**Kick-off: tracked bomb disposal robot**

Our crews clear suspect vehicles, bags and parcels for police forces under contract. We build and maintain our own field equipment, and we now need a heavy tracked robot with an arm and gripper, so that nobody walks up to a device. We will build 30 a year.

**What it must do**
- Lift 27 kg with the arm fully stretched.
- Reach 1.6 m ahead of its tracks, and 2.5 m above the ground.
- Open its jaws to 250 mm.
- Let the operator bring a tool onto a target beside it without shunting the vehicle.
- Carry and fire our disruptor: 40 mm barrel, about 5 kg, 45 N s of recoil a shot. Small accessories clip to a MIL-STD-1913 rail.
- Drive at 2.5 km/h, turn on the spot on dry asphalt, and come home if a track is lost.
- Work for two hours on a charge, at a mean draw of 600 W from 24 V.
- Obey by radio, or over 80 m of cable where radio is barred.

**Limits**
- Pass an 850 mm doorway. Length without the arm: 1.65 m at most. Mass: 420 kg at most, for the van's ramp.
- Stand on a 10 degree slope with its full load, whichever way the arm points.
- Work outdoors in rain.
- The arm must not drop when power fails. An emergency stop must brake the vehicle without help from software.
- Our technicians service it with hand tools.

**Cost**
Aim for 60,000 euros a robot in parts and labour.

**Making it**
We have a general fabrication and machine shop with welding and painting. Regular suppliers cover castings, forgings, extrusions, gears, heat treatment, rubber and plastic moulding, printed parts, circuit boards and wiring.

**Design reasoning**

**What the load asks of the arm**

The shoulder can stand 243 mm behind the front of the tracks and 770 mm above the ground. The reach ahead then needs 1.84 m of arm, and the height 1.73 m. I take 827 mm to the elbow, 660 mm to the wrist, 417 mm to the grip and a 150 mm extension: 2.05 m in all.

At full stretch 27 kg puts 27 x 9.81 x 2.05 = 543 N m on the shoulder. The arm itself, estimated at 50 kg centred 1.1 m out, adds about 540 N m. The shoulder must therefore hold and lift about 1,080 N m.

**Tracks that still drive when one comes off**

A track pulled by one toothed sprocket over small rollers is compact, but losing it strands the robot. I put three pneumatic wheels a side inside each track and drive all three axles by chain, so the wheels can bring it home. Flippers would add two drives for stairs that nobody has asked for.

The tyres measure 400 mm when free and 384 mm inside the corded track, so their pressure tensions it and no idler is needed. Tracks 170 mm wide, centred 320 mm from the middle, make the robot 810 mm wide. They stand that far out for the slope. Each rim's disc lies 20 mm inward of its middle, so axles and hubs stay short. The belt's two runs pull an end wheel with 4 kN, 56 mm outside the outer bearing, which bends the 35 mm axle with 4,000 x 56 / 4,210 = 53 MPa.

Turning on the spot sets the motor. With friction of 0.7 and the weight spread evenly along the tracks, the scrubbing moment is 0.7 x 4,170 N x 0.94 m / 4 = 690 N m. Over a 0.64 m gauge and a 0.196 m belt radius, that is about 210 N m a side. A 110 N m gear motor with a 2.5:1 chain gives 275 N m, and I rate it at 260. At 390 N m peak the 23-tooth sprockets pull 390 / 0.058 = 6.7 kN, against a chain that ISO 606 rates to break at 22.2 kN.

**Aiming without moving the vehicle**

A fixed arm would need the whole robot to shuffle sideways. A torso that turns 90 degrees each way on a crossed roller ring aims smoothly. Its price is a load that can hang out over one track. About the torso's axis, 85 mm behind the shoulder, the stretched arm and load weigh 1,150 N m. A 10 degree slope so asks 1,150 x sin 10 = 200 N m of the torso drive, which is rated at 250.

**Joints that hold without power**

Push rods cannot cover the shoulder's 200 degrees. Strain-wave gear units are light, but they run backwards under load and would take too much of the cost target. I use worm gears: ground steel worms on bronze wheels, bought as matched pairs. The shoulder, elbow and wrist motors have brakes as well.

I count on 44% of motor torque passing the mesh when running:

- Shoulder: 50 N m x 50 x 0.44 = 1,100 N m, against 1,080. From rest the mesh passes about 34%, but the motor starts with 1.6 times its torque, which gives 1,360 N m.
- Elbow: 34 x 36 x 0.44 = 538 N m, against 325 for the load and about 160 for the forearm.
- Wrist: 10.5 x 40 x 0.44 = 185 N m, against about 165.

Torso and elbow share one gearbox design. Taper roller bearings carry the worms and the shoulder, elbow and torso shafts. The wrist swings between a crossed roller bearing and a ball bearing.

**Arm structure**

The upper arm is a welded box with two 10 mm aluminium side plates. At its 77 mm waist the side plates alone would see 55 MPa under the full shoulder moment (1,080,000 x 38.5 / 761,000). The trunnion seats are bored in line after welding, because welding moves them. The forearm is two 12 mm plates screwed to the elbow gearbox and to a bridge, so the wrist can swing between them.

**Extension, roll and gripper**

The extension's 3 mm lead screw locks itself and pushes 600 N. When level, the payload presses the spindle's two bushes with 3.3 kN in all, so friction of 0.1 asks 330 N; at the worst slope, weight and friction together ask about 430 N. The roll motor gives 32 x 42/28 = 48 N m, enough for the full load held 170 mm off the axis. A slip ring lets it turn endlessly.

Parallel links keep the jaws square and open them to 300 mm. The screw's 3,700 N becomes 3,700 x 21.5 / (2 x 179) = 222 N a jaw when nearly shut.

**Taking the shot**

Clamped rigidly, the disruptor would jolt every gear in the arm. Instead it slides 200 mm on two rods against a damper. About 6 kg recoils with 45² / (2 x 6) = 170 J, so the force is 850 N. At its longest lever, 0.915 m, that is 780 N m at the shoulder, with at most 540 more for the arm's weight and 50 for the disruptor's. The locked worm holds these 1,370 N m: its wheel's roots bear 57 of the 100 MPa allowed.

**Making thirty a year**

Castings would need patterns for a dozen housings, covers and caps. At this volume, billet milling and laser-cut plate are cheaper to start and easier to change. Gearbox housings are 6061 blocks with rounded inside corners for the cutter. Bent covers, boxes and the hull's belly and stern are 5052 sheet, which bends well. Axles and output shafts are 42CrMo4. The track is the exception: its cleats, guide lugs and endless cord need a press mould.

Cost also picks two 12 V, 65 Ah lead-acid batteries over lithium. Their 45 kg sits at the rear, against the arm. Motors, bearings, chains, wheels, cameras, radios and the firing unit are bought.

**Stop circuit and cables**

One contact of the stop button opens the main contactor and the amplifier's safe-torque-off input. The other cuts the traction brakes' supply, so they close without software.

Drive boards sit in the torso and forearm. Only one 12 mm trunk cable has to cross each of the torso, shoulder and elbow joints, through 20 mm bores. The wrist harness crosses its joint in a free bow. A reel at the stern holds 100 m of control cable.

**Assembly and service**

The hull is welded and painted first. Two steel ballast plates of 14 kg are screwed under its belly, 85 mm above the ground. Axle units, chains, motors and the power tray follow. The tracks go over flat tyres, which are then inflated. The deck goes on with the torso gearbox already under it, then the torso and arm, each gearbox set on the bench.

Axle chains are tightened from outside between the wheels, with the tracks on. The drive chain is tightened by sliding its motor, through the hatch. The hoods open by hand latches. The battery lid lifts off with the radio boxes on it, which makes a battery change a two-person job.

**Check against the brief**

- 27 kg stretched: met by calculation at the elbow and wrist, still open at the shoulder. The shoulder has only about 2% in hand, so the disruptor must come off before a full load is lifted at full stretch. The crews have yet to be asked about that; if they refuse, or the arm proves too heavy, the shoulder needs a stronger motor. The finger lips and the wrist brake use about 3 of the 20 N m in hand, so the arm must be weighed with both on it.
- Reach: met, 1.81 m ahead for 1.6 and 2.82 m high for 2.5.
- Jaws: met, 300 mm for the 250 asked, and 270 mm between the lips under them. Holding 27 kg by friction alone needs a coefficient of 0.6, so heavy items are lifted by a handle. A heavy parcel without one could slip and go off, so each finger has a lip that reaches 15 mm under it, milled in one with it so that no screw head meets the ground there. One lip stands ahead of the other, so the jaws still shut, with 33 mm between the lips for a handle. Half the load at a lip's tip bends it with 132 x 19 / (20 x 2.5² / 6) = 120 MPa, where its 7075 aluminium yields near 450. To be tried on wet parcels, and on long ones, which could tip off the lips.
- Tool onto a target beside it: met, by the torso's 90 degrees each way.
- Disruptor and rail: both fit; the recoil is to be tested.
- Speed: met, 40 rpm x 1.23 m = 3.0 km/h, against 2.5. Turning on the spot: to be tested; if the weight stands on the wheels alone, it takes about 280 N m a side, above the lasting rating but under the 390 N m peak. Driving home without a track: to be tested.
- Two hours: missed. 600 W takes 50 of 65 Ah. Lead-acid gives only about 70% at this rate, 46 Ah, so the target is missed by some ten minutes. Age takes another fifth, so both batteries must grow to 50 / (0.7 x 0.8) = 90 Ah, which costs about 45 x 25 / 65 = 17 kg and a larger battery room. That room has to be worked out anew, with its height under the lid, its clamp, vents and cables, and the run then tested. The model below still has the 65 Ah batteries, and it cannot be released without the larger ones.
- Cable: met, 100 m against 80. Radio link: to be tested.
- Doorway and length: met, 810 of 850 mm and 1,488 of 1,650 mm. Mass: not certain, at about 398 kg, and 415 of the 420 allowed with the larger batteries. The robot must be weighed with the disruptor on, and any excess taken off other parts than the ballast, which the slope needs.
- 10 degree slope: not shown. To the sides an estimate leaves 6 mm in hand; ahead and diagonally it is still to be worked out, from the model's centre of gravity, and all of it tested on a slope. If it falls short to the sides, the tracks must move out, for which the doorway leaves 20 mm a side; if it falls short ahead, weight must move to the rear. With the tracks centred 280 mm from the middle and no ballast, I estimate only 4 to 5 degrees before the robot tips, stretched out sideways with 27 kg. With the centre of gravity some 0.5 m up, 10 degrees takes 0.5 x (tan 10 - tan 4) = 0.053 m more a side. The tracks stand 0.040 m further out than that, and the 28 kg of ballast draws the centre of gravity in by 1,150 / 3,900 - 1,150 / 4,170 = 0.019 m, which makes 0.059 m. Soft tyres take some of it away, so until the test has shown the slope to be safe, a full load must be drawn in before slewing.
- Rain: gaskets, seals and drains are provided; to be tested.
- Arm holding without power: to be tested, above all at the wrist. Its worm alone could creep as the robot shakes and let the load sink, so its motor has a spring brake like the elbow's. The brake's 0.4 N m holds 0.4 x 37.5 = 15 N m at the worm, where the load asks 165 / 40 = 4 N m even without friction. The torso's motor has no brake, so its worm could creep likewise on a slope; it needs one too.
- Emergency stop: met by the circuit; stopping distance to be tested.
- Hand tools: met for chains, covers and batteries. Not yet shown for the arm's joints: their trunnions sit in retaining compound. Threads in their flanges jack them off their pins, but whether that also breaks the compound, warmed if need be, is to be tried; if not, a weaker compound is needed.
- 60,000 euros: not costed; parts and labour must be priced before release. Worm gears, lead-acid batteries, and cut plate and billet in place of castings serve it; the track mould works against it.

One more weak spot is the chain tensioner. With a worn chain and a whole side's peak torque in it, the crank comes close to yield. Its 10 mm web must be thickened, or its steel changed, before any are made.

design.py (build123d, millimetres) builds the pieces and their assembly, and ends with product, the parts list, where each made piece names the folder of its shop programs. Part 1 of 7:

FILE: design.py
"""Tracked bomb disposal robot: six wheels in two tracks, a turning torso and an arm with six powered motions.

The robot's own frame has X forward, Y left and Z up. Each arm link has X along it, Y up and Z to the right.
"""
import math
from types import SimpleNamespace as Sizes

from build123d import *


def polar(radius, angle):
    return radius * math.cos(math.radians(angle)), radius * math.sin(math.radians(angle))


def ring(radius, count, start=0):
    return [polar(radius, start + 360 * k / count) for k in range(count)]


def grid(firsts, seconds):
    return [(a, b) for a in firsts for b in seconds]


def both(half, middle=0):
    return middle - half, middle + half


def corners(xs, ys, radius=0):
    (x0, x1), (y0, y1) = sorted(xs), sorted(ys)
    return [(x0, y0, radius), (x1, y0, radius), (x1, y1, radius), (x0, y1, radius)]


def shifted(spots, da, db):
    return [(a + da, b + db) for a, b in spots]


# Screws: ISO 261 coarse pitch, ISO 273 clearance hole, ISO 4762 head and its counterbore
PITCH = {3: 0.5, 4: 0.7, 5: 0.8, 6: 1, 8: 1.25, 10: 1.5, 12: 1.75}
CLEAR = {3: 3.4, 4: 4.5, 5: 5.5, 6: 6.6, 8: 9, 10: 11, 12: 13.5}
HEAD = {3: 5.5, 4: 7, 5: 8.5, 6: 10, 8: 13, 10: 16, 12: 18}
COUNTERBORE = {3: 6.5, 4: 7.8, 5: 9.5, 6: 11, 8: 15, 10: 18, 12: 20}
KEYS = {3: (3, 1.8, 1.4), 4: (4, 2.5, 1.8), 5: (5, 3, 2.3), 6: (6, 3.5, 2.8), 8: (7, 4, 3.3), 10: (8, 5, 3.3)}  # DIN 6885 by width: height, depth in shaft, in hub
LEAD_IN = 0.5
SLIP = 0.04  # taken off a spigot or shaft that slides into its seat
TIGHT = 0.02  # the interference of a press fit
SPRING_PIN, SPRING_PIN_LONG = 8, 16  # ISO 8752: they carry the torque across every bolted flange of the arm
SHIM = 1  # a pack of shim rings, picked at assembly to set a bearing
CAGE_ROOM = 4  # kept free behind a taper bearing's cup, inside its abutment bore
O_RING, O_GROOVE = 2, (2.7, 1.5)  # cord; width and depth of its groove
SEAL_LEAD, SEAL_LEAD_ANGLE = 2, 30  # the cone that leads an O-ring into its bore: depth, and angle to the axis


def seat_of(bearing):
    return round(bearing.outside - TIGHT, 2)


SHOULDER_POSE, FOREARM_POSE = 83, -24  # upper arm and forearm above level

# Chain drive, ISO 606 10B-1
CHAIN_PITCH, CHAIN_ROLLER, CHAIN_INSIDE, CHAIN_WIDE, CHAIN_HIGH, CHAIN_WAIST = 15.875, 10.16, 9.65, 16.6, 14.7, 11
LINK_TEETH, LINK_PITCHES = 23, 82
DRIVE_TEETH, PINION_TEETH, DRIVE_PITCHES = 35, 14, 54
SPROCKET_LONG, SPROCKET_TOOTH, SPROCKET_HUB = 30, 9.1, 80
LOCKING_SET = Sizes(bore=30, outside=55, long=22, screws=ring(21.25, 8))  # its screws wedge two cones into a press fit on axle and sprocket, without backlash
PINION_LONG, PINION_HUB, SPLINE = 23, 50, Sizes(count=6, root=26, tips=32, wide=6)  # ISO 14 spline

# Running gear; an axle's z runs outward from the hull's side
AXLE_PITCH = (LINK_PITCHES - LINK_TEETH) / 2 * CHAIN_PITCH
AXLE_HEIGHT = 210
AXLES = {"front": AXLE_PITCH, "middle": 0, "rear": -AXLE_PITCH}
TRACK_Y, TRACK_WIDE, TRACK_BELT = 320, 170, 8
CLEATS, CLEAT_HIGH, CLEAT_FOOT, CLEAT_TOP = 54, 10, 32, 22
GUIDE_HIGH, GUIDE_FOOT, GUIDE_TOP, GUIDE_WIDE = 26, 28, 12, 23
CORD_THICK, CORD_WIDE = 1.2, 165  # it stands on the mould's floor, at the track's inner edge
TYRE_R, TYRE_WIDE, RIM_R, RIM_WIDE, RIM_DISC = AXLE_HEIGHT - CLEAT_HIGH - TRACK_BELT, 124, 101.5, 110, 4
TYRE_FREE = 400  # the corded track holds the inflated tyres under this diameter; at 1.5 bar they stretch each run with about 2 kN
WHEEL_BOLTS = ring(101.6 / 2, 4, 45)  # 4 on 4 inch trailer hub
AXLE_BEARING = Sizes(name="30207", bore=35, outside=72, wide=18.25, cup=15, cone=17, corner=1.5, roller=8.7, rollers=17, lean=11.93, grams=320)
AXLE_CUPS = (24, 64)  # shoulders of the two outer rings
AXLE_SCREWS = ring(55, 6)
AXLE_SPIGOT, AXLE_FLANGE, AXLE_HOUSING_END, AXLE_SEAT = 86, 13, 96, seat_of(AXLE_BEARING) / 2
AXLE_HOUSING_SECTION = [(AXLE_SEAT, -5), (AXLE_SPIGOT / 2 - 0.15, -5), (AXLE_SPIGOT / 2 - 0.15, 0), (65, 0), (65, AXLE_FLANGE), (44, AXLE_FLANGE), (44, AXLE_HOUSING_END), (AXLE_SEAT, AXLE_HOUSING_END),
                        (AXLE_SEAT, AXLE_CUPS[1]), (32, AXLE_CUPS[1]), (32, AXLE_CUPS[0]), (AXLE_SEAT, AXLE_CUPS[0])]
SPROCKET_SEATS = (-8, -8 - SPROCKET_LONG)
CHAIN_PLANES = [seat - SPROCKET_LONG + SPROCKET_TOOTH / 2 for seat in SPROCKET_SEATS]
HUB_SEAT, HUB_FACE, HUB_END, HUB_WASHER, AXLE_END = 98, 115, 137, (25, 50, 5), 160
AXLE_COLLAR = AXLE_CUPS[1] + AXLE_BEARING.wide
AXLE_NUT = AXLE_CUPS[0] - AXLE_BEARING.wide
HUB_CONE, HUB_TAPER, HUB_DRAW = 40, 1 / 10, 1.5  # the nut, at 250 N m, draws the hub up a cone that holds 750 N m by friction; room is left behind the hub


def on_hub_cone(z):
    return (HUB_CONE - (z - HUB_SEAT) * HUB_TAPER) / 2, z


AXLE_SECTION = [(0, -68), (14.99, -68, 1), (14.99, SPROCKET_SEATS[0]), (17.5, SPROCKET_SEATS[0], 1), (17.5, 5, 0), (16.3, 5), (16.3, 8), (17.51, 8, 0), (17.51, AXLE_COLLAR), (22.5, AXLE_COLLAR, 1),
                (22.5, HUB_SEAT - HUB_DRAW), on_hub_cone(HUB_SEAT - HUB_DRAW), on_hub_cone(134), (10.8, 134), (10.8, 138), (12, 138, 0), (12, AXLE_END, 1), (0, AXLE_END)]
AXLE_THREADS = [(35, 1.5, SPROCKET_SEATS[0], 5), (24, 1.5, AXLE_END, 138)]
HUB_KEY = Sizes(wide=10, long=32, shaft=38, at=116)
HUB_SECTION = [on_hub_cone(HUB_SEAT), (32, HUB_SEAT), (32, 102), (64, 102), (64, HUB_FACE), (30, HUB_FACE), (30, HUB_END, 2), (on_hub_cone(135)[0], HUB_END), (*on_hub_cone(135), 0)]

# Axle chain tensioners: a crank, midway between two wheels, whose half turn takes up two pitches. Its z runs inward from the hull's side
TENSIONER_THROW, TENSIONER_DISC, TENSIONER_EYE, TENSIONER_WEB = 43, 56, 32, 10
TENSIONER_STUD, TENSIONER_NUT, SEALING_WASHER = Sizes(d=20, pitch=1.5, long=50), (30, 20), (20.7, 37, 3)
ROLLER_RIB, ROLLER_BUSH, ROLLER_PIN_SHANK = 38, Sizes(bore=16, outside=20, long=16), 24  # the rib runs on the chain's rollers, between its plates
ROLLER_SECTION = [(ROLLER_BUSH.outside / 2, -8), (14, -8), (14, -4.25), (ROLLER_RIB / 2, -4.25, 1), (ROLLER_RIB / 2, 4.25, 1), (14, 4.25), (14, 8), (ROLLER_BUSH.outside / 2, 8)]
ROLLER_CLIP = ROLLER_BUSH.long / 2 + 0.3

# Hull; outlines are (X, Z)
HULL_HALF, HULL_SIDE, HULL_SHEET, HULL_BEND = 185, 12, 6, 10
HULL_INSIDE = HULL_HALF - HULL_SIDE
FLOOR_Z, SHELF_Z, DECK_UNDER, HATCH_Z, STERN_TOP = 100, 284, 435, 508, 534
NOSE_X, DECK_REAR, HOOD_SPLIT, HATCH_REAR, TRANSOM_X, STERN_X = 600, 180, -98, -433, -560, -660
HULL_OUTLINE = [(540, FLOOR_Z, 16), (NOSE_X, 160, 16), (NOSE_X, 290, 16), (490, DECK_UNDER), (DECK_REAR, DECK_UNDER), (DECK_REAR, HATCH_Z), (HATCH_REAR, HATCH_Z), (HATCH_REAR, STERN_TOP),
                (STERN_X, STERN_TOP), (STERN_X, SHELF_Z - HULL_SHEET, 16), (TRANSOM_X, SHELF_Z - HULL_SHEET), (TRANSOM_X, 160, 16), (-500, FLOOR_Z, 16)]
EDGE_Y = both(HULL_HALF - HULL_SIDE / 2)
DECK_THICK, DECK_TIP = 15, 556
DECK_Z = DECK_UNDER + DECK_THICK
DECK_SCREWS = grid((235, 295, 355, 415, 475), EDGE_Y)
GASKET, GASKET_FREE, FRAME_THICK, LID_THICK = 2, 3, 4, 6  # the screws seat on their shoulders, and so squeeze the foam gaskets by a third
GASKET_SHOULDER, SILL, COAMING_X = 6, (30, 20, 4), DECK_REAR - 13
LEDGE, LEDGE_HALF, LEDGE_SCREWS = 12, HULL_INSIDE - 0.5, (-115, 0, 115)  # a square bar under each cross edge of the two gaskets
HATCH_LEDGES = (HATCH_REAR - SILL[2] + SILL[1] + LEDGE / 2, COAMING_X - LEDGE / 2)
STERN_LEDGE, MOUNT_NUT_ROOM = 20, 14  # the wider bar at the stern has room for the nuts of the radio box's mounts
LID_LEDGES = (STERN_X + HULL_SHEET + STERN_LEDGE / 2, HATCH_REAR - SILL[2] - LEDGE / 2)
HATCH_SCREWS = grid(range(-395, 131, 105), EDGE_Y) + grid(HATCH_LEDGES, LEDGE_SCREWS)
LID_SCREWS = grid((-455, -545, -635), EDGE_Y) + grid(LID_LEDGES, LEDGE_SCREWS)
DRAINS, DRAIN, LIMBER_HOLE = grid(both(430), (0,)), Sizes(d=16, pitch=1.5, flats=22), 24  # water runs under the bulkheads to a valve at the low end
BALLAST, BALLAST_X, BALLAST_SCREWS, BALLAST_SUNK = (370, 320, 15), both(190), grid(both(150), both(90)), 5  # two plates under the belly, bedded in flange sealant
BALLAST_SPOTS = [p for x in BALLAST_X for p in shifted(BALLAST_SCREWS, x, 0)]
HOOD_SEAL, HOOD_SEAL_FREE, HOOD_SEAL_WIDE = 3.4, 5, 12
HOOD_SEALS = (DECK_REAR - HOOD_SEAL_WIDE / 2, HOOD_SPLIT, HATCH_REAR + 0.5 + HOOD_SEAL_WIDE / 2)
FRAME_Z, LID_Z = HATCH_Z + GASKET + FRAME_THICK, STERN_TOP + GASKET + LID_THICK
FRAME_WINDOWS = [corners((-70, 150), both(155), 15), corners((-150, -112), both(150), 15), corners((-401, -364), both(150), 15)]
COAMING_SCREWS = grid((DECK_REAR + 20,), both(140))
LOW_HOOD_TOP, TALL_HOOD_TOP, HOOD_SKIRT, COVER_SHEET = 536, 700, 502, 2
LATCHES, LATCH_CLAW, LATCH_SCREWS = (150, -128, -258, -353), 518, (-50, -36)
HOOD_LIP = 20  # on the tall hood: it holds the low hood's rear edge down, and sheds water past the joint
VENT_D, HULL_VENTS = 50, [(-480, 450), (-590, 495)]  # right side: an inlet, and an outlet at the top of each room where battery gas gathers
HOOD_VENTS = {-1: (-265, 660), 1: (-332, 635)}  # right and left
TOW_EYES = grid(both(60), (222,))
BULKHEADS, BULKHEAD_FLANGE = (-150, -310), 50
DATA_PLATE, DATA_PLATE_Z, DATA_SCREWS = (140, 76), 450, grid(both(60), (0,))
HOOD_PLATE, HOOD_PLATE_AT, HOOD_PLATE_SCREWS = (44, 36), (-128, 670), grid(both(14), (0,))

# Traction motors and power parts
TRACTION_FACE, TRACTION_BOX, TRACTION_D, TRACTION_LONG, TRACTION_SHAFT = 96, 124, 92, 335, 40
TRACTION_SCREWS, PINION_END = grid(both(48), both(45)), HULL_HALF + CHAIN_PLANES[1] + SPROCKET_TOOTH / 2 - TRACTION_FACE
RAIL_Y, RAIL_X, RAIL_SIZE = 130, (-175, 75), (30, 20)  # X from the pinion
RAIL_SCREWS, RAIL_PIN = grid((-152, -126, -100), (0,)), (56, 0)  # the bolts stand under the hatch's front window
BRACKET_X, BRACKET_TOE, MOTOR_SLIDE = (-170, 90), 13, (-3, 17)  # sliding back, the motor takes up two pitches of its chain
RAIL_TOP = FLOOR_Z + HULL_SHEET + RAIL_SIZE[1]
TRAY_X, TRAY_HALF, TRAY_SHEET = (-644, 50), 150, 6
TRAY_Z = SHELF_Z + TRAY_SHEET
TRAY_SCREWS = grid([x + 36 for x in BULKHEADS], both(52))
BATTERY, BATTERIES, BATTERY_POSTS = (170, 275, 180), (-554, -374), grid((0,), both(110))
CLAMP_X = sum(BATTERIES) / 2
BATTERY_CLAMP, BATTERY_STOP, BATTERY_PAD, BATTERY_PAD_FREE = (50, 140), (260, 25), 2, 3
BATTERY_STOPS = (BATTERIES[1] - CLAMP_X + BATTERY[0] / 2 + BATTERY_PAD, BATTERY[1] / 2 + BATTERY_PAD) * 2  # from the middle of the pair, all round
CLAMP_BOLTS, CLINCH_HOLE, CLINCH_SHANK = grid((CLAMP_X,), both(50)), 10.5, 3
AMPLIFIER, AMPLIFIER_AT, AMPLIFIER_SCREWS = (120, 190, 40), (-30, 0), grid(both(50), both(88))
AMPLIFIER_STUDS = grid((-45,), both(25))
FUSES = {"Main fuse": (-250, -42), "Traction fuse": (-138, 80), "Arm fuse": (-176, 80), "Torso fuse": (-214, 80), "Logic fuse": (-252, 80), "Charge fuse": (-208, -94)}
CHARGE_AT, CHARGE_DEEP = (-305, 470), 34  # (X, Z) on the right side
DIODE_AT = (-113, -104)
CONTACTOR_AT, UNIT_SCREWS, UNIT_STUDS = (-165, -45), grid((0,), both(36)), grid((0,), both(16))
CONTACTOR_HIGH, FUSE_HIGH, POST_HIGH, TIE_HIGH, POWER_STUD = 58, 26, 7, 4, 8
ISOLATOR_AT, ISOLATOR_DEEP, ISOLATOR_SCREWS, ISOLATOR_STUDS = (-195, 462), 42, grid(both(24), (0,)), grid(both(12), (0,))
STOP_BUTTON_AT, STOP_DEEP, LID_GLAND_AT = (-475, 140), 38, (-500, 10)
AUDIO_GLAND_AT = LID_GLAND_AT
MAIN_BOARD, MAIN_BOARD_X, DRIVE_BOARD, BOARD_THICK, BOARD_POST = (160, 130), -280, (180, 110), 1.6, 8
MAIN_BOARD_HOLES = grid(both(MAIN_BOARD[0] / 2 - 5), both(MAIN_BOARD[1] / 2 - 5))
DRIVE_BOARD_HOLES = grid(both(DRIVE_BOARD[0] / 2 - 5), both(DRIVE_BOARD[1] / 2 - 5))
SUPPLY_PEG, OUTLET_PEG, BOARD_SUPPORT = (68.5, 50.9), (-48.5, -31.7), (-17, 46)
POWER_SOCKET, BUS_SOCKET, MOTOR_SOCKETS, TOOL_SOCKET = -37, -22, (-1, 31), -4.5  # middles of the sockets on the drive board's ends
SOCKET_PEGS = shifted([(8.6, POWER_SOCKET), (4.6, BUS_SOCKET), *grid((6.6,), both(8.4, MOTOR_SOCKETS[0]) + both(8.4, MOTOR_SOCKETS[1]))], -DRIVE_BOARD[0] / 2, 0)
SOCKET_PEGS += grid((DRIVE_BOARD[0] / 2 - 4.6,), both(14.35, TOOL_SOCKET))


# Worm gearboxes: the wheel turns about Z, the worm lies along X above it, the motor stands on +X. Each is filled for life with synthetic gear grease
def worm_set(**given):
    s = Sizes(**given)
    s.helix = math.degrees(math.asin(s.module / s.worm_d))
    s.lead = math.pi * s.module / math.cos(math.radians(s.helix))
    s.wheel_d = s.teeth * s.lead / math.pi
    s.centres = (s.wheel_d + s.worm_d) / 2
    s.top = s.centres + s.cap / 2
    s.worm_end = s.half_long - CAP_SPIGOT
    s.cap_spots = grid(both(s.cap_holes), both(s.cap_holes))
    crest, neck, seat = s.worm_d / 2 + s.module, s.worm_d / 2 - 1.25 * s.module - 0.25, s.worm_end - s.worm_bearing.wide
    journal, socket = (s.worm_bearing.bore + TIGHT) / 2, s.worm_end - 2 * s.motor_shaft
    s.worm_section = [(0, -s.worm_end + 0.5), (journal, -s.worm_end + 0.5), (journal, -seat), (neck, -seat), (neck, -s.thread / 2), (crest, -s.thread / 2, 0), (crest, s.thread / 2, 0), (neck, s.thread / 2),
                      (neck, seat), (journal, seat), (journal, s.worm_end - 0.5), (s.motor_shaft / 2, s.worm_end - 0.5), (s.motor_shaft / 2, socket), (0, socket)]
    if s.bearing:
        r, cup, pilot = (s.bearing.bore + TIGHT) / 2, s.shoulder + s.bearing.wide + SHIM, s.hexagon / 2 + 0.25
        s.shaft_section = [(pilot, -s.end), (r, -s.end, 1), (r, -s.shoulder), (s.collar / 2, -s.shoulder), (s.collar / 2, 2 - s.shoulder), (s.flange, 2 - s.shoulder), (s.flange, -s.web),
                           (s.collar / 2 - SLIP / 2, -s.web), (s.collar / 2 - SLIP / 2, s.shoulder), (r, s.shoulder), (r, s.end, 1), (pilot, s.end)]
        boss, spigot = s.bearing.outside / 2 + 7, s.bore / 2 - 0.06
        crown, room = min(boss, s.scale - 1), s.shoulder + s.bearing.wide + CAGE_ROOM
        (low, high), root = both(O_GROOVE[0] / 2, O_RING_Z), s.bore / 2 - O_GROOVE[1]
        groove = [(spigot, low, 0), (root, low), (root, high), (spigot, high, 0)]
        s.cover_section = [(seat_of(s.bearing) / 2, s.shoulder + 4), (boss, s.shoulder + 4), (boss, GEARBOX_HALF - COVER_SPIGOT), (spigot, GEARBOX_HALF - COVER_SPIGOT), *groove, (spigot, GEARBOX_HALF),
                           (s.outside, GEARBOX_HALF), (s.outside, COVER_TOP), (crown, COVER_TOP), (crown, s.end), (s.seal / 2 - TIGHT, s.end), (s.seal / 2 - TIGHT, room),
                           (s.bearing.abutment / 2, room), (s.bearing.abutment / 2, cup, 0.3), (seat_of(s.bearing) / 2, cup)]
        s.trunnion_section = trunnion_section(s, ARM_INSIDE + ARM_PLATE)
        s.reader_spots = shifted(READER_SCREWS, s.scale, 0)
    return s


def between(screws, side=1, turned=0):
    """Every other gap of a ring of screws."""
    return ring(math.hypot(*screws[0]), len(screws) // 2, turned + side * 180 / len(screws))


def trunnion_section(s, seat):
    tips, neck = round(s.hexagon * 0.56, 1), s.bearing.bore / 2 - 0.5 - SLIP / 2
    return [(CABLE_BORE / 2, s.end - HEXAGON_LONG), (tips, s.end - HEXAGON_LONG, 2.5), (tips, s.end + END_PLAY), (neck, s.end + END_PLAY), (neck, seat), (s.trunnion, seat),
            (s.trunnion, seat + TRUNNION_FLANGE, 1), (CABLE_BORE / 2, seat + TRUNNION_FLANGE, 3)]


GEARBOX_HALF, COVER_TOP, CAP_SPIGOT, CAP_THICK, MOTOR_FLANGE, MOTOR_PILOT, SEAL_WIDE, BACKLASH = 42, 47, 6, 8, 6, 3, 8, 0.1
WHEEL_HORN = 1  # how far the wheel's rim stands above the bottom of its throat
ARM_INSIDE, ARM_PLATE, TRUNNION_FLANGE, HEXAGON_LONG, CABLE_BORE = 56, 10, 7, 32, 20
END_PLAY, HEXAGON_PLAY, COVER_SPIGOT, O_RING_Z = 0.5, 0.05, 8, GEARBOX_HALF - 4.5  # retaining compound fills the hexagons' play
SCALE_WIDE, SCALE_THICK, READER, READER_SUNK, READER_SCREWS = 12, 2, (32, 24, 6), 2, grid((20,), both(7))
LARGE = worm_set(name="Shoulder", module=4, teeth=50, worm_d=50, face=36, thread=64, web=5, recess=82, collar=64, half_long=92, cap=84, cap_holes=34, cap_screw=(8, 20, 30), boss=2,
                 worm_bearing=Sizes(name="30206", bore=30, outside=62, wide=17.25, cup=14, cone=16, corner=1, roller=7.5, rollers=16, lean=11.93, abutment=55, grams=230),
                 motor_d=80, motor_long=215, motor_shaft=19, motor_key=6, pilot=50,
                 bearing=Sizes(name="32011", bore=55, outside=90, wide=23, cup=17.5, cone=23, corner=1.5, roller=8.2, rollers=23, lean=13.6, abutment=82, grams=550),
                 shoulder=20, end=54, seal=72, flange=60, wheel_bolts=ring(47, 8), wheel_screw=(10, 20),
                 bore=212, outside=122, cover_spots=ring(114.5, 8, 22.5), hexagon=36, trunnion=56, trunnion_spots=ring(45, 8), scale=54, clocked=180 - SHOULDER_POSE)
MEDIUM = worm_set(name="Joint", module=3, teeth=36, worm_d=38, face=30, thread=48, web=4, recess=42.5, collar=52, half_long=71, cap=64, cap_holes=25, cap_screw=(6, 20, 25), boss=18,
                  worm_bearing=Sizes(name="32005", bore=25, outside=47, wide=15, cup=11.5, cone=15, corner=0.6, roller=5.2, rollers=19, lean=14, abutment=40, grams=110),
                  motor_d=60, motor_long=175, motor_shaft=14, motor_key=5, pilot=40,
                  bearing=Sizes(name="32009", bore=45, outside=75, wide=20, cup=15.5, cone=20, corner=1, roller=7, rollers=22, lean=13.1, abutment=68, grams=340),
                  shoulder=18, end=49, seal=55, flange=42, wheel_bolts=ring(34.5, 6), wheel_screw=(8, 20),
                  bore=118, outside=71, cover_spots=ring(65, 6, 30), hexagon=30, trunnion=44, trunnion_spots=ring(34, 6), scale=33, clocked=FOREARM_POSE - SHOULDER_POSE)
SMALL = worm_set(name="Wrist", module=2.5, teeth=40, worm_d=32, face=22, thread=40, web=4, recess=40, collar=36, half_long=56, cap=52, cap_holes=20.5, cap_screw=(5, 16, 25), boss=2,
                 worm_bearing=Sizes(name="32004", bore=20, outside=42, wide=15, cup=12, cone=15, corner=0.6, roller=5.2, rollers=16, lean=12, abutment=36, grams=100),
                 motor_d=48, motor_long=180, motor_shaft=12, motor_key=4, pilot=35, bearing=None)
JOINT_TONGUE = corners((0, 106), both(38), 8)
JOINT_MOUNTS, JOINT_PINS = grid(both(38), (90,)) + grid((92,), both(24)), [(-16, 95), (60, 74)]

# Torso; X from its axis, Z from the floor
TORSO_X, SHOULDER_X, SHOULDER_Z = 350, 85, 770
SLEW_BORE, SLEW_RACE, SLEW_OUTSIDE, SLEW_HIGH = 140, 208, 275, 32
SLEW_INNER_SCREWS, SLEW_OUTER_SCREWS = ring(84, 8), ring(125, 12, 15)
TABLE_THICK, TABLE_HALF = 20, 140
TABLE_Z = DECK_Z + SLEW_HIGH + TABLE_THICK
TABLE_OUTLINE = [(185, -100), (185, 100), (145, TABLE_HALF), (-80, TABLE_HALF), (-140, 80), (-140, -80), (-80, -TABLE_HALF), (145, -TABLE_HALF)]
SHROUD_TOP, SHROUD_SCREWS, SHROUD_CABLES = 596, grid((-60, 0, 60), (TABLE_Z - TABLE_THICK / 2,)), corners((-75, 40), (40, 132), 12)
FOOT_X, FOOT_HALF, FOOT_THICK = (50, 182), 80, 20
FOOT_SCREWS, LEG_SCREWS = grid((66, 150, 170), both(64)), grid((-74, 12), both(24))
LEG_X, LEG_END = (-LARGE.half_long, 30), SHOULDER_Z - TABLE_Z - FOOT_THICK
SLEW_GEAR_Z, TABLE_PINS = DECK_UNDER - GEARBOX_HALF, between(MEDIUM.trunnion_spots, turned=180)
SLEW_SHAFT_SECTION = trunnion_section(MEDIUM, TABLE_Z - SLEW_GEAR_Z)
SLEW_GLAND = Sizes(d=25, pitch=1.5, flats=32, deep=14)  # it closes the slew shaft's bore round the trunk
SLEW_PILOT_R, SCALE_BACK = MEDIUM.outside + 4, ARM_INSIDE + 3
SLEW_PILOT_SECTION = [(MEDIUM.outside + SLIP / 2, 0), (SLEW_PILOT_R, 0), (SLEW_PILOT_R, DECK_THICK - 0.5), (SLEW_BORE / 2 - SLIP / 2, DECK_THICK - 0.5), (SLEW_BORE / 2 - SLIP / 2, 22), (65, 22), (65, 9),
                      (MEDIUM.outside + SLIP / 2, 9)]
SCALE_HUB_SECTION = [(CABLE_BORE / 2, MEDIUM.end - 16), (16.8, MEDIUM.end - 16, 2.5), (16.8, MEDIUM.end + END_PLAY), (22, MEDIUM.end + END_PLAY), (22, ARM_INSIDE - SCALE_THICK),
                     (MEDIUM.scale - SLIP, ARM_INSIDE - SCALE_THICK), (MEDIUM.scale - SLIP, ARM_INSIDE), (MEDIUM.scale + SCALE_WIDE, ARM_INSIDE), (MEDIUM.scale + SCALE_WIDE, SCALE_BACK),
                     (CABLE_BORE / 2, SCALE_BACK, 3)]

# Folded boxes: the outline is (X, Z), the floor of the pan stands at "back", the lid at "front"
BOX_SHEET, LID_LIP, LID_SCREW_IN, LID_NUT_HOLE = 3, 22, 14, 5.4
LID_GAP = 1  # a side, in bare metal: room for two coats of powder and the bending scatter of box and lid
TORSO_BOX = Sizes(outline=[(-245, 622), (75, 622), (75, 703), (-22, 853), (-245, 853)], back=100, front=250, floor=622, roof=853, above=(-200,), below=(-200, -80, 40))
RADIO_BOX = Sizes(outline=[(-738, 562), (-567, 562), (-567, 900), (-738, 900)], back=-100, front=130, floor=562, roof=900, above=(-680, -590), below=(-715, -675))
AUDIO_BOX = Sizes(outline=[(-567, 625), (-455, 625), (-455, 725), (-482, 781), (-567, 781)], back=-30, front=100, floor=625, roof=781, above=(-525,), below=(-525,))
TOOL_CASE = Sizes(outline=[(-5, 514), (215, 514), (215, 700), (165, 812), (-5, 812)], back=-355, front=-255, floor=514, roof=812, above=(20, 140), below=(65, 145))
BOX_BRACKET_X, BOX_BRACKET_OUT, BOX_BRACKET_SCREWS = (-74, 74), 215, grid((-55, 50), (175, 200))
SHROUD_BOLTS = grid(both(60), (550,))
TORSO_BOARD_AT, TORSO_FLOOR_PORT, TORSO_WALL_PORTS = (-115, 730), (22, 125), grid((-170, -60), (652,))
TRUNK_GLAND_UP, TRUNK_GLAND_Y = 50, 180  # on the box's slanted wall
TWIN_BORES = grid(both(4), (0,))
FOAM, FOAM_FREE, BOX_GASKET = 2, 3, (0.5, 9)  # gaskets of lids and covers as squeezed and as cut; their edges, inward from a box's outline
RADIO_FEET, BUFFER_D, BUFFER_HIGH = grid((-582, -645), (-70, 85)), 25, 20
AUDIO_PORT = (10, 665)  # (Y, Z)
SOUND_HOLES = grid(range(-545, -475, 12), (38, 50, 62))  # in the audio box's floor, out of the rain
RADIO, RADIO_AT, RADIO_SCREWS = (110, 150, 40), (-655, 700), grid(both(45), both(68))
AUDIO_LINK, AUDIO_LINK_AT, AUDIO_LINK_SCREWS = (50, 70, 24), (-522, 725), grid((0,), both(30))
SHORT_ANTENNA, LONG_ANTENNA, AUDIO_ANTENNA = Sizes(at=(-630, 60), d=10, long=165), Sizes(at=(-675, -40), d=5, long=300), Sizes(at=(55, 708), d=6, long=152)
BLUE_LAMP_AT, BLUE_LAMP_DEEP, ANTENNA_STUD = (-494, 730), 34, 12
REEL_AT, REEL_D, REEL_WIDE, REEL_DRUM, REEL_SCREWS = (18, 775), 176, 40, 80, ring(33.5, 4, 45)
REEL_WINDOWS, REEL_WINDOW, REEL_KNOB, TETHER_COIL = 62, 34, polar(74, 90), 162
REEL_FOOT, REEL_ROOM, REEL_JOURNAL, REEL_FOOT_SCREWS = 5, 56, 30, ring(21.5, 4)  # along the reel's axis, z runs outward from the box
REEL_BUSH, REEL_DRAG, REEL_SPRING = (34, 42, 2, 20), (30.5, 46, 1.5), (30.3, 45, 0.5, 2)  # bush: outside, flange, its thickness, length; drag washer; disc spring as fitted
DRUM_Z, DRAG_Z = (REEL_FOOT + REEL_BUSH[2], REEL_FOOT + REEL_BUSH[2] + REEL_WIDE), REEL_FOOT + REEL_BUSH[3] + 0.5
REEL_CLIP = DRAG_Z + REEL_DRAG[2] + REEL_SPRING[3]
REEL_SPINDLE_END = REEL_CLIP + 6
REEL_SPINDLE_SECTION = [(9, 0), (26, 0), (26, REEL_FOOT), (14.97, REEL_FOOT), (14.97, REEL_CLIP - 0.1, 0), (14.3, REEL_CLIP - 0.1), (14.3, REEL_CLIP + 1.5), (14.97, REEL_CLIP + 1.5, 0),
                        (14.97, REEL_SPINDLE_END), (9, REEL_SPINDLE_END)]
REEL_DRUM_SECTION = [(REEL_BUSH[0] / 2, DRUM_Z[0]), (REEL_DRUM / 2, DRUM_Z[0]), (REEL_DRUM / 2, DRUM_Z[1]), (REEL_ROOM / 2, DRUM_Z[1]), (REEL_ROOM / 2, DRAG_Z), (REEL_BUSH[0] / 2, DRAG_Z)]
STAY_THICK, STAY_WIDE = 4, 30
FAIRLEAD_AT, FAIRLEAD_D, FAIRLEAD_RISE, FAIRLEAD_BEND, FAIRLEAD_TURN, FAIRLEAD_DROP, FAIRLEAD_TAP = (-716, -82), 16, 20, 40, 186, 470, 20
SHELF_TOP, SHELF_SHEET, SHELF_SCREWS = TOOL_CASE.floor - BUFFER_HIGH, 6, grid((-70, 10, 90), (452,))
SHELF_OUTLINE = [(-95, -HULL_HALF), (-95, -215, 5), (-145, -245, 10), (-145, -365, 10), (215, -365, 10), (215, -270, 10), (115, -215, 5), (115, -HULL_HALF)]
TOOL_CASE_SCREWS, HANDLE_SCREWS = grid((25, 185), (-337, -291)), grid((20, 140), (-315,))
TOOL_TUBE_AT, TOOL_TUBE_D, TOOL_TUBE_WALL, TOOL_TUBE_LONG = (-78, -305), 100, 3, 385
CASE_KNOB_AT, TUBE_BAND, TUBE_BAND_Z = (70, 720), (TOOL_TUBE_D, TOOL_TUBE_D + 6, 30), 784  # the knob stands outside the torso box's swing

# Cameras
CAMERA, CAMERA_SCREWS, CAMERA_LEAD = (56, 64, 45), grid(both(20), (0,)), (-18, 16)
DRIVE_CAMERA_Z, CAMERA_PLATE, CAMERA_PLATE_SCREWS = 560, (84, 60), grid(both(35), (0,))
PAN_AT, TILT_Z = (-95, 172), 990
SERVO_D, SERVO_LONG, SERVO_HUB, SERVO_PROUD, SERVO_BORE = 64, 48, 36, 8, 14
SERVO_SCREWS, SERVO_HUB_SCREWS = ring(27, 4, 45), ring(13, 4, 45)
YOKE_Z, YOKE_LONG, YOKE_SHEET, YOKE_ABOVE = TORSO_BOX.roof - BOX_SHEET + SERVO_PROUD, 150, 4, 35
HEAD_LONG, HEAD_HALF, HEAD_TOP, HEAD_DEEP = 196, 58, 100, 140
YOKE_INSIDE = HEAD_HALF - BOX_SHEET + SERVO_PROUD
YOKE_PLATE, YOKE_PLATE_AT, YOKE_PLATE_SCREWS = (44, 80), (51, 74), grid((0,), both(30))
ZOOM, ZOOM_X, ZOOM_LENS = (130, 56, 58), 25, 46
LAMP, LAMP_X, LAMP_SCREWS = (84, 96, 112), 94, grid((70,), both(38))
HEAD_PORT, HEAD_PORT_D = (15, 40), 14
HOOK_X, HOOK_HIGH, HOOK_BEND = -63, 45, 18

# Upper arm, from the shoulder
ELBOW = (795, -227)
SHOULDER_EYE, ELBOW_EYE = 68, 62
ARM_OUTLINE = [(-60, -32), (-30, -116, 30), (440, -116, 20), (475, -96, 20), (706, -96, 20), (730, -122, 20), (735, -235), (853, -205), (826, -128, 40), (770, -19, 6), (475, -19, 20), (445, -6, 20),
               (150, -6, 60), (30, 61)]
WEB_SHEET, WEB_BEND = 5, 8
BUMPER, ARM_BUMPER, WRIST_BUMPERS = (56, 10, 18), (142, -116), grid((55,), both(28))
FRONT_WEB = [(170, -110), (438, -110), (473, -90), (705, -90)]
REAR_WEB = [(140, -12), (444, -12), (474, -25), (766, -25), (795, -82)]
ARM_PORTS, GROMMET_HOLE = [(215, -60), (660, -57)], 28
TRUNK_D, MOTOR_CABLE, SENSOR_CABLE, RADIO_CABLE, CLIP_WALL, CLIP_REACH = 12, 7.8, 3, 4.8, 2, 16
TRUNK_CLIPS = {"shoulder": ((120, -34), -16), "elbow": ((750, -110), 130), "forearm": ((160, -14), 180)}  # where each stands, and its heading

# Forearm, from the elbow
WRIST_X, FORE_PLATE = 660, 12
FORE_OUT = GEARBOX_HALF + FORE_PLATE
NECK_TOP, NECK_BOTTOM, BRIDGE_X = 106, -45, (296, 316)
COVER_REAR, FORE_END = 255, 732
HEAD_NOSE = [(420, -64), (692, -64), (FORE_END, -22)]
LEFT_COVER = [(COVER_REAR, -33), *HEAD_NOSE, (FORE_END, 100), (700, 122), (430, 122), (COVER_REAR, 78)]
RIGHT_COVER = [(COVER_REAR, -33), *HEAD_NOSE, (FORE_END, 62), (700, 92), (COVER_REAR, 92)]
FORE_OUTLINE = [(-55, 30), (45, NECK_BOTTOM), (BRIDGE_X[1], NECK_BOTTOM), *HEAD_NOSE, (FORE_END, 100), (700, 122), (430, 122), (366, NECK_TOP), (-55, NECK_TOP, 8)]
COVER_POST = 55
LEFT_POSTS, RIGHT_POSTS = [(335, -25), (335, 75), (580, -42), (560, 106), (700, 104)], [(335, -32), (335, 78), (590, -44), (690, 72)]
FORE_POCKET, FORE_POCKET_DEEP, COVER_GASKET = corners((395, 535), (-25, 55), 15), 8, 6
FORE_PORT, FORE_PORT_D = (275, 15), 32
BRIDGE_SCREWS = grid((sum(BRIDGE_X) / 2,), (-30, 50, 90))
NECK_SHEET, NECK_X = 4, (62, BRIDGE_X[1])
READER_SLOT, ENTRY_X, ENTRY_Y, ENTRY_HIGH = 140, (COVER_REAR - 6, COVER_REAR + COVER_SHEET), (-22, 52), 20
ENTRY_Z, ENTRY_CABLES = FORE_OUT + 9, {"trunk": (-11, TRUNK_D), "reader": (36, SENSOR_CABLE), "camera": (44, SENSOR_CABLE)}
COVER_NOTCH = corners((ENTRY_Y[0] + 0.3, ENTRY_Y[1] - 0.3), (-70, ENTRY_HIGH - 0.3 - COVER_POST - COVER_SHEET), 6)
FIRING_UNIT, FIRING_AT, FIRING_POSTS, FIRING_SCREWS = (116, 44, 26), (170, -14), grid((-35, -15, 15, 35), (0,)), grid(both(50), (0,))
NECK_SCREWS = grid((125, 205, 285), both(GEARBOX_HALF + FORE_PLATE / 2))
SKID_OUTLINE, SKID_SCREWS = [(190, 0), (NECK_X[1], 0), (NECK_X[1], 15, 3), (260, 15, 30), (190, 6, 3)], NECK_SCREWS[3::2]  # x, and depth under the neck's cover
FORE_BOARD_AT = (465, 18)
WRIST_BEARING = Sizes(name="RB7013", bore=70, outside=100, wide=13, abutment=92, grams=350)  # crossed rollers beside the worm wheel: they bear thrust both ways, and tilt
CABLE_BEARING = Sizes(name="61814", bore=70, outside=90, wide=10, abutment=86, grams=140)  # all four rings are clamped, so the wrist ties the two plates together
BEARING_FLOOR, INNER_ABUTMENT = FORE_OUT - 10, 77
KEEPER_R, KEEPER_TOP, KEEPER_SCREWS = 58.5, FORE_OUT + 6, ring(54.5, 8, 22.5)
KEEPER_SECTION = [(WRIST_BEARING.outside / 2 + 0.1, FORE_OUT + 0.2), (KEEPER_R, FORE_OUT + 0.2), (KEEPER_R, KEEPER_TOP), (WRIST_BEARING.abutment / 2, KEEPER_TOP),
                  (WRIST_BEARING.abutment / 2, BEARING_FLOOR + WRIST_BEARING.wide), (WRIST_BEARING.outside / 2 + 0.1, BEARING_FLOOR + WRIST_BEARING.wide)]
RETAINER_R, RETAINER_THICK, RETAINER_SCREWS = 54.5, 2, ring(50, 6)
WRIST_GEAR_Z = FORE_OUT + SMALL.cap / 2
WORM_BLOCK_TOP, WORM_BLOCK_SCREWS, WORM_BLOCK_PINS = 110, grid((-6, 12, 30), (100,)), grid((-22, 46), (100,))
WRIST_CASE_R, WRIST_CASE_BORE, WRIST_CASE_DEEP = 61, 111, 44
CASE_LUG = Sizes(reach=66, r=5.5, high=14, angles=(196, 320))  # with the screws above the worm, they hold the case to the plate all round the bearing
GASKET_RELIEF = shifted([(-62, -61.2), (30.8, -61.2), (69.2, -20.9), (69.2, 96), (-62, 96)], WRIST_X, 0)  # room for the gear case in the left cover's gasket
HUB_SCREWS, HUB_PILOT, PILOT_DEEP, HUB_SCREW_SEAT, HUB_FLANGE = grid(both(15), both(21)), 36, 3, 48.5, FORE_OUT + 7
HUB_PINS, WRIST_SCALE, READER_POST = [(-27, 0), (0, -27)], 38, 10  # the wrist's scale leaves the hub's screws free
ARM_CAMERA = Sizes(x=(224, 425), y=120, out=28, d=44, foot=(66, 83), clamp_x=(228, 248))
CLAMP_FOOT, PINCH_EAR = 14, 14
CAMERA_FEET, CAMERA_PINCH = grid((sum(ARM_CAMERA.clamp_x) / 2,), ARM_CAMERA.foot), (sum(ARM_CAMERA.clamp_x) / 2, ARM_CAMERA.y + ARM_CAMERA.d / 2 + 6, ARM_CAMERA.out + PINCH_EAR)
TOOL_RAIL_X, TOOL_RAIL_SCREWS = (64, 144), grid((74, 134), (0,))
RAIL_SECTION = [(-7.8, 0), (7.8, 0), (7.8, 3.2), (10.6, 6), (7.8, 9.3), (-7.8, 9.3), (-10.6, 6), (-7.8, 3.2)]  # MIL-STD-1913
RAIL_SLOT, RAIL_SLOT_DEEP, RAIL_PITCH, RAIL_SEAT = 5.3, 3, 10, 4

# The disruptor's recoil slide on the forearm's left plate: x runs rearward, z outward, and spots are (y, z).
# A shot of 45 N s throws 6 kg back with 170 J, which the damper takes over its stroke at 850 N
RECOIL_X, RECOIL_STROKE, BARREL_AT, BARREL_D = 244, 200, (88, 90), 40
RECOIL_RODS, RECOIL_ROD_D, RECOIL_BUSH, RECOIL_BUFFER, RECOIL_WASHER = grid((48,), both(27, 105)), 16, (18, 20), (15.5, 24, 8), (8.4, 24, 2)
DAMPER, DAMPER_NOSE = Sizes(at=(48, 105), d=28, long=260, rod=14), Sizes(d=20, pitch=1.5, long=20)
ANCHOR_LONG, ANCHOR_WALL, ANCHOR_SCREWS = 36, 8, grid((9, 27), both(28, 48))
ANCHOR_OUTLINE = [(11, 0), (85, 0), (85, CLAMP_FOOT, 2), (62, CLAMP_FOOT, 6.3), (62, 146, 6), (34, 146, 6), (34, CLAMP_FOOT, 6.3), (11, CLAMP_FOOT, 2)]
CRADLE_X = (ANCHOR_LONG + RECOIL_BUFFER[2], 100)
CRADLE_TOP, CRADLE_SCREWS = 115, grid(both(15, sum(CRADLE_X) / 2), (115,))
CRADLE_OUTLINE = [(30, 65, 6), (122, 65, 3), (122, CRADLE_TOP, 1), (66, CRADLE_TOP, 10.5), (66, 145, 8), (30, 145, 8)]
RECOIL_END = CRADLE_X[1] + RECOIL_STROKE + RECOIL_BUFFER[2]

# Wrist, from its pitch axis; spots on its cross plates are (Y, Z)
TUBE_X, TUBE_Y, TUBE_HALF, TUBE_WALL = (-305, 84), (-45, 115), 40, 4
TUBE_PLAY, TUBE_WINDOW = 0.6, INNER_ABUTMENT + 2  # the extrusion's width, bow and corners stray, so no machined piece fits between its walls
TUBE_FLOOR, ROOM_HALF = TUBE_Y[0] + TUBE_WALL, TUBE_HALF - TUBE_WALL
ROOM_Y, CORE_HALF, CORE_CORNER = (TUBE_FLOOR + TUBE_PLAY, TUBE_Y[1] - TUBE_WALL - 1), ROOM_HALF - TUBE_PLAY, 4
EXTENSION, SLIDE_LEAD = 150, 3  # a lead that locks itself
GUIDE_X, GUIDE_ROOF, GUIDE_BUSH, GUIDE_SCREWS = (-32, TUBE_X[1]), 30, (45, 50, 30), grid((-33, 22), both(28))
GUIDE_FEET, GUIDE_REBATE = grid(both(14), (-8, 62)), 3  # the guide lies on the tube's floor alone, clear of its corners
WALL_SCREWS, WALL_NOTCH, GUIDE_GROOVES = grid((-33,), (-27, 0, 27)), 75, ((-14, 26.5), (12, 23.5))
NOSE_THICK, WIPER_D, GRIP_CAMERA_Y = 8, 53, 82
WALL_X, TAIL_X, TAIL_SCREWS, TAIL_SUNK = GUIDE_X[0] - 8, (-308, -290), grid((-25, 55), (-297,)), 2
SCREW_AT, ROD_AT, ROD_D, ROD_SEAT, ROD_BUSH = (92, -14), (95, 14), 14, 6, (16, 25)  # the rod bears the roll's reaction
COUPLING_BORE, COUPLING_D, COUPLING_X, COUPLING_SCREWS = 8, 16, (-66, -38), (-59, -45)  # the carriage runs over it
COUPLING_SECTION = corners((0, COUPLING_D / 2), COUPLING_X, LEAD_IN)
ROD_SECTION = corners((0, ROD_D / 2), (TAIL_X[1] - ROD_SEAT, WALL_X + ROD_SEAT), LEAD_IN)
HUB_JOURNAL, GUIDE_PINS = (WRIST_BEARING.bore + TIGHT) / 2, [(y, -x) for x, y in HUB_PINS]
HUB_NECK = [(HUB_PILOT / 2 - 3, CORE_HALF - PILOT_DEEP + 0.5), (HUB_PILOT / 2 - SLIP / 2, CORE_HALF - PILOT_DEEP + 0.5), (HUB_PILOT / 2 - SLIP / 2, CORE_HALF), (HUB_JOURNAL, CORE_HALF)]
DRIVE_SHOULDER, CABLE_SHOULDER = (BEARING_FLOOR + b.wide + SHIM for b in (WRIST_BEARING, CABLE_BEARING))
CABLE_HUB_SECTION = HUB_NECK + [(HUB_JOURNAL, CABLE_SHOULDER), (INNER_ABUTMENT / 2, CABLE_SHOULDER), (INNER_ABUTMENT / 2, HUB_FLANGE - 2.5), (WRIST_SCALE + SCALE_WIDE, HUB_FLANGE - 2.5),
                                (WRIST_SCALE + SCALE_WIDE, HUB_FLANGE), (HUB_PILOT / 2 - 3, HUB_FLANGE, 2)]
DRIVE_HUB_SECTION = HUB_NECK + [(HUB_JOURNAL, DRIVE_SHOULDER), (INNER_ABUTMENT / 2, DRIVE_SHOULDER), (INNER_ABUTMENT / 2, WRIST_GEAR_Z - SMALL.web),
                                (SMALL.collar / 2 - SLIP / 2, WRIST_GEAR_Z - SMALL.web), (SMALL.collar / 2 - SLIP / 2, WRIST_GEAR_Z + 2), (HUB_PILOT / 2 - 3, WRIST_GEAR_Z + 2)]
WRIST_SPACER_SECTION = corners((WRIST_BEARING.bore / 2 + 0.1, INNER_ABUTMENT / 2), (CORE_HALF, BEARING_FLOOR), 0.3)
CARRIAGE_X = (-222, -192)
CARRIAGE_OUTLINE = [(-38, -34, 4), (107, -34, 4), (107, 24, 3), (30, 24, 7), (22, 34, 3), (-38, 34, 4)]
ROLL_BEARING = Sizes(name="6906", bore=30, outside=47, wide=9, grams=45)
SCREW_BEARING = Sizes(name="608", bore=8, outside=22, wide=7, grams=12)
ROLL_MODULE, ROLL_TEETH, ROLL_PINION, ROLL_FACE, ROLL_BACKLASH, ROLL_WALL = 1.5, 42, 28, 16, 0.08, 8
ROLL_CENTRES = ROLL_MODULE * (ROLL_TEETH + ROLL_PINION) / 2
ROLL_GEAR_SECTION = [(15, 0), (ROLL_MODULE * (ROLL_TEETH / 2 + 1), 0, 0), (ROLL_MODULE * (ROLL_TEETH / 2 + 1), ROLL_FACE, 0), (20.3, ROLL_FACE), (20.3, ROLL_FACE + 2), (15, ROLL_FACE + 2)]
ROLL_PINION_SECTION = [(6.02, 0), (ROLL_MODULE * (ROLL_PINION / 2 + 1), 0, 0), (ROLL_MODULE * (ROLL_PINION / 2 + 1), ROLL_FACE, 0), (6.02, ROLL_FACE)]
GEAR_X = CARRIAGE_X[0] - ROLL_FACE - 2
ROLL_MOTOR = Sizes(d=42, long=135, boss=25, shaft=12, reach=26, key=4, spots=ring(17.5, 4, 45), screw=4)
SLIDE_MOTOR = Sizes(d=36, long=105, boss=22, shaft=8, reach=20, key=0, spots=ring(14, 4, 45), screw=3)
GRIP_MOTOR = Sizes(d=30, long=100, boss=16, shaft=8, reach=14, key=3, spots=ring(12.3, 4, 45), screw=3)
NUT_SCREWS, THRUST_CAP_SCREWS, SLIP_POSTS, SLIP_POST, SLIP_SCREWS = grid((0,), both(15)), ring(16, 3, 60), grid((-31,), both(27)), 30, grid(both(16), (0,))
THRUST_CAP_SECTION = [(9, 0), (21, 0), (21, 4), (12, 4), (12, 12, 1), (0, 12), (0, 10), (9, 10)]
STOP_AT, STOP_BUFFER, STOP_PAD = (72, -26), (15, CARRIAGE_X[0] - TAIL_X[1] - COVER_POST), (12, WALL_X - CARRIAGE_X[1] - EXTENSION)  # the carriage's two stops
STOP_RIB = Sizes(top=STOP_AT[0] + 2, thick=12, tip=8, foot=30, root=11)  # on the guide's roof: it backs the motor wall behind the front stop
HOME_AT, HOME_LONG, HOME_NUT = (7, 26), 44, (11, 3)  # the home switch rides beside the slip ring, and is pressed in 1 mm at the rear stop
FLANGE_X, FLANGE_D, FLANGE_PILOT, FLANGE_SCREWS, FLANGE_PIN = 104, 63, 31.5, ring(25, 4, 45), (25, 0)  # ISO 9409-1-50-4-M6
SPINDLE_END, DOWEL_HOLE = GEAR_X - 6, 6 - TIGHT
SPINDLE_SECTION = [(9, SPINDLE_END), (14.97, SPINDLE_END), (14.97, GEAR_X - 1.6, 0), (14.3, GEAR_X - 1.6), (14.3, GEAR_X), (14.97, GEAR_X, 0), (14.97, CARRIAGE_X[0], 0),
                   (15.005, CARRIAGE_X[0] + 1, 0), (15.005, CARRIAGE_X[1]), (18, CARRIAGE_X[1]), (18, CARRIAGE_X[1] + 2),
                   (22.46, CARRIAGE_X[1] + 2, 1), (22.46, FLANGE_X - 10), (FLANGE_D / 2, FLANGE_X - 10), (FLANGE_D / 2, FLANGE_X), (FLANGE_PILOT / 2, FLANGE_X), (FLANGE_PILOT / 2, -36), (9, -36, 0)]
ROLL_KEY = Sizes(wide=8, long=16, shaft=30, at=GEAR_X + 9)

# Gripper, from the tool flange; Y to the left and Z up
BASE_THICK, BASE_PILOT, LUG_END, LUG_INSIDE, LUG_SCREWS = 16, 24, 38, 15, grid((29,), both(23))
MOUNT_FLANGE, MOUNT_FACE, MOUNT_SPIGOT = 2, 3.5, 36
GRIP_WASHER, GRIP_BEARING, GRIP_COLLAR = (15.5, 24, 1.5), (10.1, 24, 4), (5.1, 8.5)  # the collar bears on the needles to close, on the washer to open

GRIP_MOUNT_SECTION = [(GRIP_MOTOR.boss / 2 + SLIP / 2, -BASE_PILOT), (FLANGE_PILOT / 2 - SLIP / 2, -BASE_PILOT), (FLANGE_PILOT / 2 - SLIP / 2, 0), (FLANGE_D / 2, 0), (FLANGE_D / 2, MOUNT_FLANGE),
                      (MOUNT_SPIGOT / 2 + TIGHT, MOUNT_FLANGE), (MOUNT_SPIGOT / 2 + TIGHT, MOUNT_FACE, 0.3), (GRIP_MOTOR.boss / 2 + SLIP / 2, MOUNT_FACE)]
BASE_SECTION = [(MOUNT_SPIGOT / 2, MOUNT_FLANGE, 0), (FLANGE_D / 2, MOUNT_FLANGE), (FLANGE_D / 2, LUG_END), (6.5, LUG_END), (6.5, GRIP_COLLAR[1] + GRIP_BEARING[2], 0),
                (GRIP_BEARING[1] / 2 + 0.15, GRIP_COLLAR[1] + GRIP_BEARING[2]), (GRIP_BEARING[1] / 2 + 0.15, MOUNT_FACE + 0.2), (MOUNT_SPIGOT / 2, MOUNT_FACE + 0.2)]
LINK_THICK, LINK_GAP, CHEEK_THICK, LINK_LONG, LINK_WIDE, LINK_BUSH, PIN_D = 15, 15.4, 4, 180, 20, 12, 8
DRIVE_PIVOT, GUIDE_PIVOT = (66, 40), (54, 65)
LINK_SHUT, LINK_SWING = -5, 53
CRANK, CRANK_HEAD, CRANK_ANGLE = 24, 14, -90 - LINK_SHUT - LINK_SWING / 2
PALM_OUTLINE = [(BASE_THICK + 0.5, -31, 2), (36, -31, 8), (44, -78, 10), (64, -78, 10), (96, -22, 10), (96, 22, 10), (64, 78, 10), (44, 78, 10), (36, 31, 8), (BASE_THICK + 0.5, 31, 2)]
GRIP_NUT, GRIP_NOTCH, GRIP_THREAD = (32, 41), 7.5, (10, 2, 94, 24)  # Tr10 x 2, ISO 2904
NUT_WAY = Sizes(wide=12, deep=2, play=0.1)  # the nut's tongues run in a greased groove in each palm plate, so that a load on one jaw does not bend the screw
GRIP_HUB, GRIP_KEYWAY = (-21.5, -6), (-21.5, -9.5)  # it floats along the motor's keyed shaft, which so takes no thrust
GRIP_SCREW_SECTION = [(4.02, GRIP_HUB[0]), (7.5, GRIP_HUB[0]), (7.5, GRIP_COLLAR[0]), (11.5, GRIP_COLLAR[0]), (11.5, GRIP_COLLAR[1]), (5, GRIP_COLLAR[1]), (5, 20, 0), (3.7, 20), (3.7, GRIP_THREAD[3]),
                      (5, GRIP_THREAD[3], 0), (5, GRIP_THREAD[2], 1), (0, GRIP_THREAD[2]), (0, GRIP_HUB[1]), (4.02, GRIP_HUB[1])]
PAD, JAW_GAP, FINGER_TIP = (76, 36, 4), 2, 105
FINGER_FACE = JAW_GAP / 2 + PAD[2] - DRIVE_PIVOT[1] - polar(LINK_LONG, LINK_SHUT)[1]
FINGER_PIVOTS = [(0, 0), (GUIDE_PIVOT[0] - DRIVE_PIVOT[0], GUIDE_PIVOT[1] - DRIVE_PIVOT[1])]
FINGER_OUTLINE = [(-8, FINGER_FACE + 6, 8), (22, FINGER_FACE), (FINGER_TIP, FINGER_FACE), (FINGER_TIP, FINGER_FACE + 9, 4), (30, 4, 20), (-4, 38, 10), (-30, 36, 10)]
FORK_END, JAW_START = 15, 26
LIP_AT, LIP_WIDE, LIP_THICK = (38, 91), 20, 4  # one lip ahead of the other: they pass when the jaws shut, with room for a handle between them
LIP_TIP = FINGER_FACE - PAD[2] - 15
LIP_SECTION = [(FINGER_FACE + 9.5, 0), (FINGER_FACE, 0), (FINGER_FACE, -1.5, 1), (LIP_TIP + 6, -1.5), (LIP_TIP, -3.2), (LIP_TIP, -LIP_THICK), (FINGER_FACE + 9.5, -LIP_THICK)]
PIN_HALF = LINK_GAP / 2 + CHEEK_THICK
PIN_SHIM = (8, 14, 0.8)  # picked to suit the plates' paint and rolling tolerance
PIN_GROOVE = -PIN_HALF - PIN_SHIM[2]
PIN_SHANK, PIN_NECK, PIN_NECK_LONG = PIN_D / 2 - 0.02, (PIN_D + TIGHT) / 2, 3.5  # the neck is tight in one cheek, so that the bush takes the wear
LINK_PIN_SECTION = [(0, PIN_GROOVE - 2.9), (PIN_SHANK, PIN_GROOVE - 2.9), (PIN_SHANK, PIN_GROOVE - 0.9, 0), (3.8, PIN_GROOVE - 0.9), (3.8, PIN_GROOVE), (PIN_SHANK, PIN_GROOVE, 0),
                    (PIN_SHANK, PIN_HALF - CHEEK_THICK, 0), (PIN_NECK, PIN_HALF - PIN_NECK_LONG, 0), (PIN_NECK, PIN_HALF), (6.5, PIN_HALF), (6.5, PIN_HALF + 2.5), (0, PIN_HALF + 2.5)]

TORSO_RANGE, SHOULDER_RANGE, ELBOW_RANGE, WRIST_RANGE, PAN_RANGE, TILT_RANGE = (-90, 90), (-103, 97), (-73, 117), (-90, 90), (-150, 150), (-45, 45)


# ---------------------------------------------------------------- features that many pieces share

X, Y, Z = Vector(1, 0, 0), Vector(0, 1, 0), Vector(0, 0, 1)
ABOVE, BELOW = (Align.CENTER, Align.CENTER, Align.MIN), (Align.CENTER, Align.CENTER, Align.MAX)
CUT = Mode.SUBTRACT


def on_x(x, spots):
    return [Vector(x, a, b) for a, b in spots]


def on_y(y, spots):
    return [Vector(a, y, b) for a, b in spots]


def on_z(z, spots):
    return [Vector(a, b, z) for a, b in spots]


def facing(point, out):
    """A place on a face, with its z pointing out of the face."""
    return Location(Plane(point, x_dir=Y if abs(out.X) > 0.9 else X, z_dir=out))


def turn_sense(points):
    return math.copysign(1, sum(a[0] * b[1] - b[0] * a[1] for a, b in zip(points, points[1:] + points[:1])))


class Outline(BaseSketchObject):
    """A polygon whose corners are (x, y), or (x, y, radius) where they are rounded."""

    def __init__(self, points, mode=Mode.ADD):
        points = list(points)[::int(turn_sense(list(points)))]
        spots, edges, ends = [Vector(p[0], p[1]) for p in points], [], []
        for k, corner in enumerate(spots):
            radius = points[k][2] if len(points[k]) > 2 else 0
            back, on = (spots[k - 1] - corner).normalized(), (spots[(k + 1) % len(spots)] - corner).normalized()
            half = math.radians(back.get_angle(on)) / 2
            ends.append((corner + back * radius / math.tan(half), corner + on * radius / math.tan(half)))
            if radius:
                edges.append(Edge.make_three_point_arc(ends[k][0], corner + (back + on).normalized() * (radius / math.sin(half) - radius), ends[k][1]))
        edges += [Edge.make_line(ends[k - 1][1], ends[k][0]) for k in range(len(ends)) if (ends[k - 1][1] - ends[k][0]).length > 1e-6]
        face = Face(Wire(edges))
        super().__init__(face if face.normal_at().Z > 0 else -face, mode=mode)
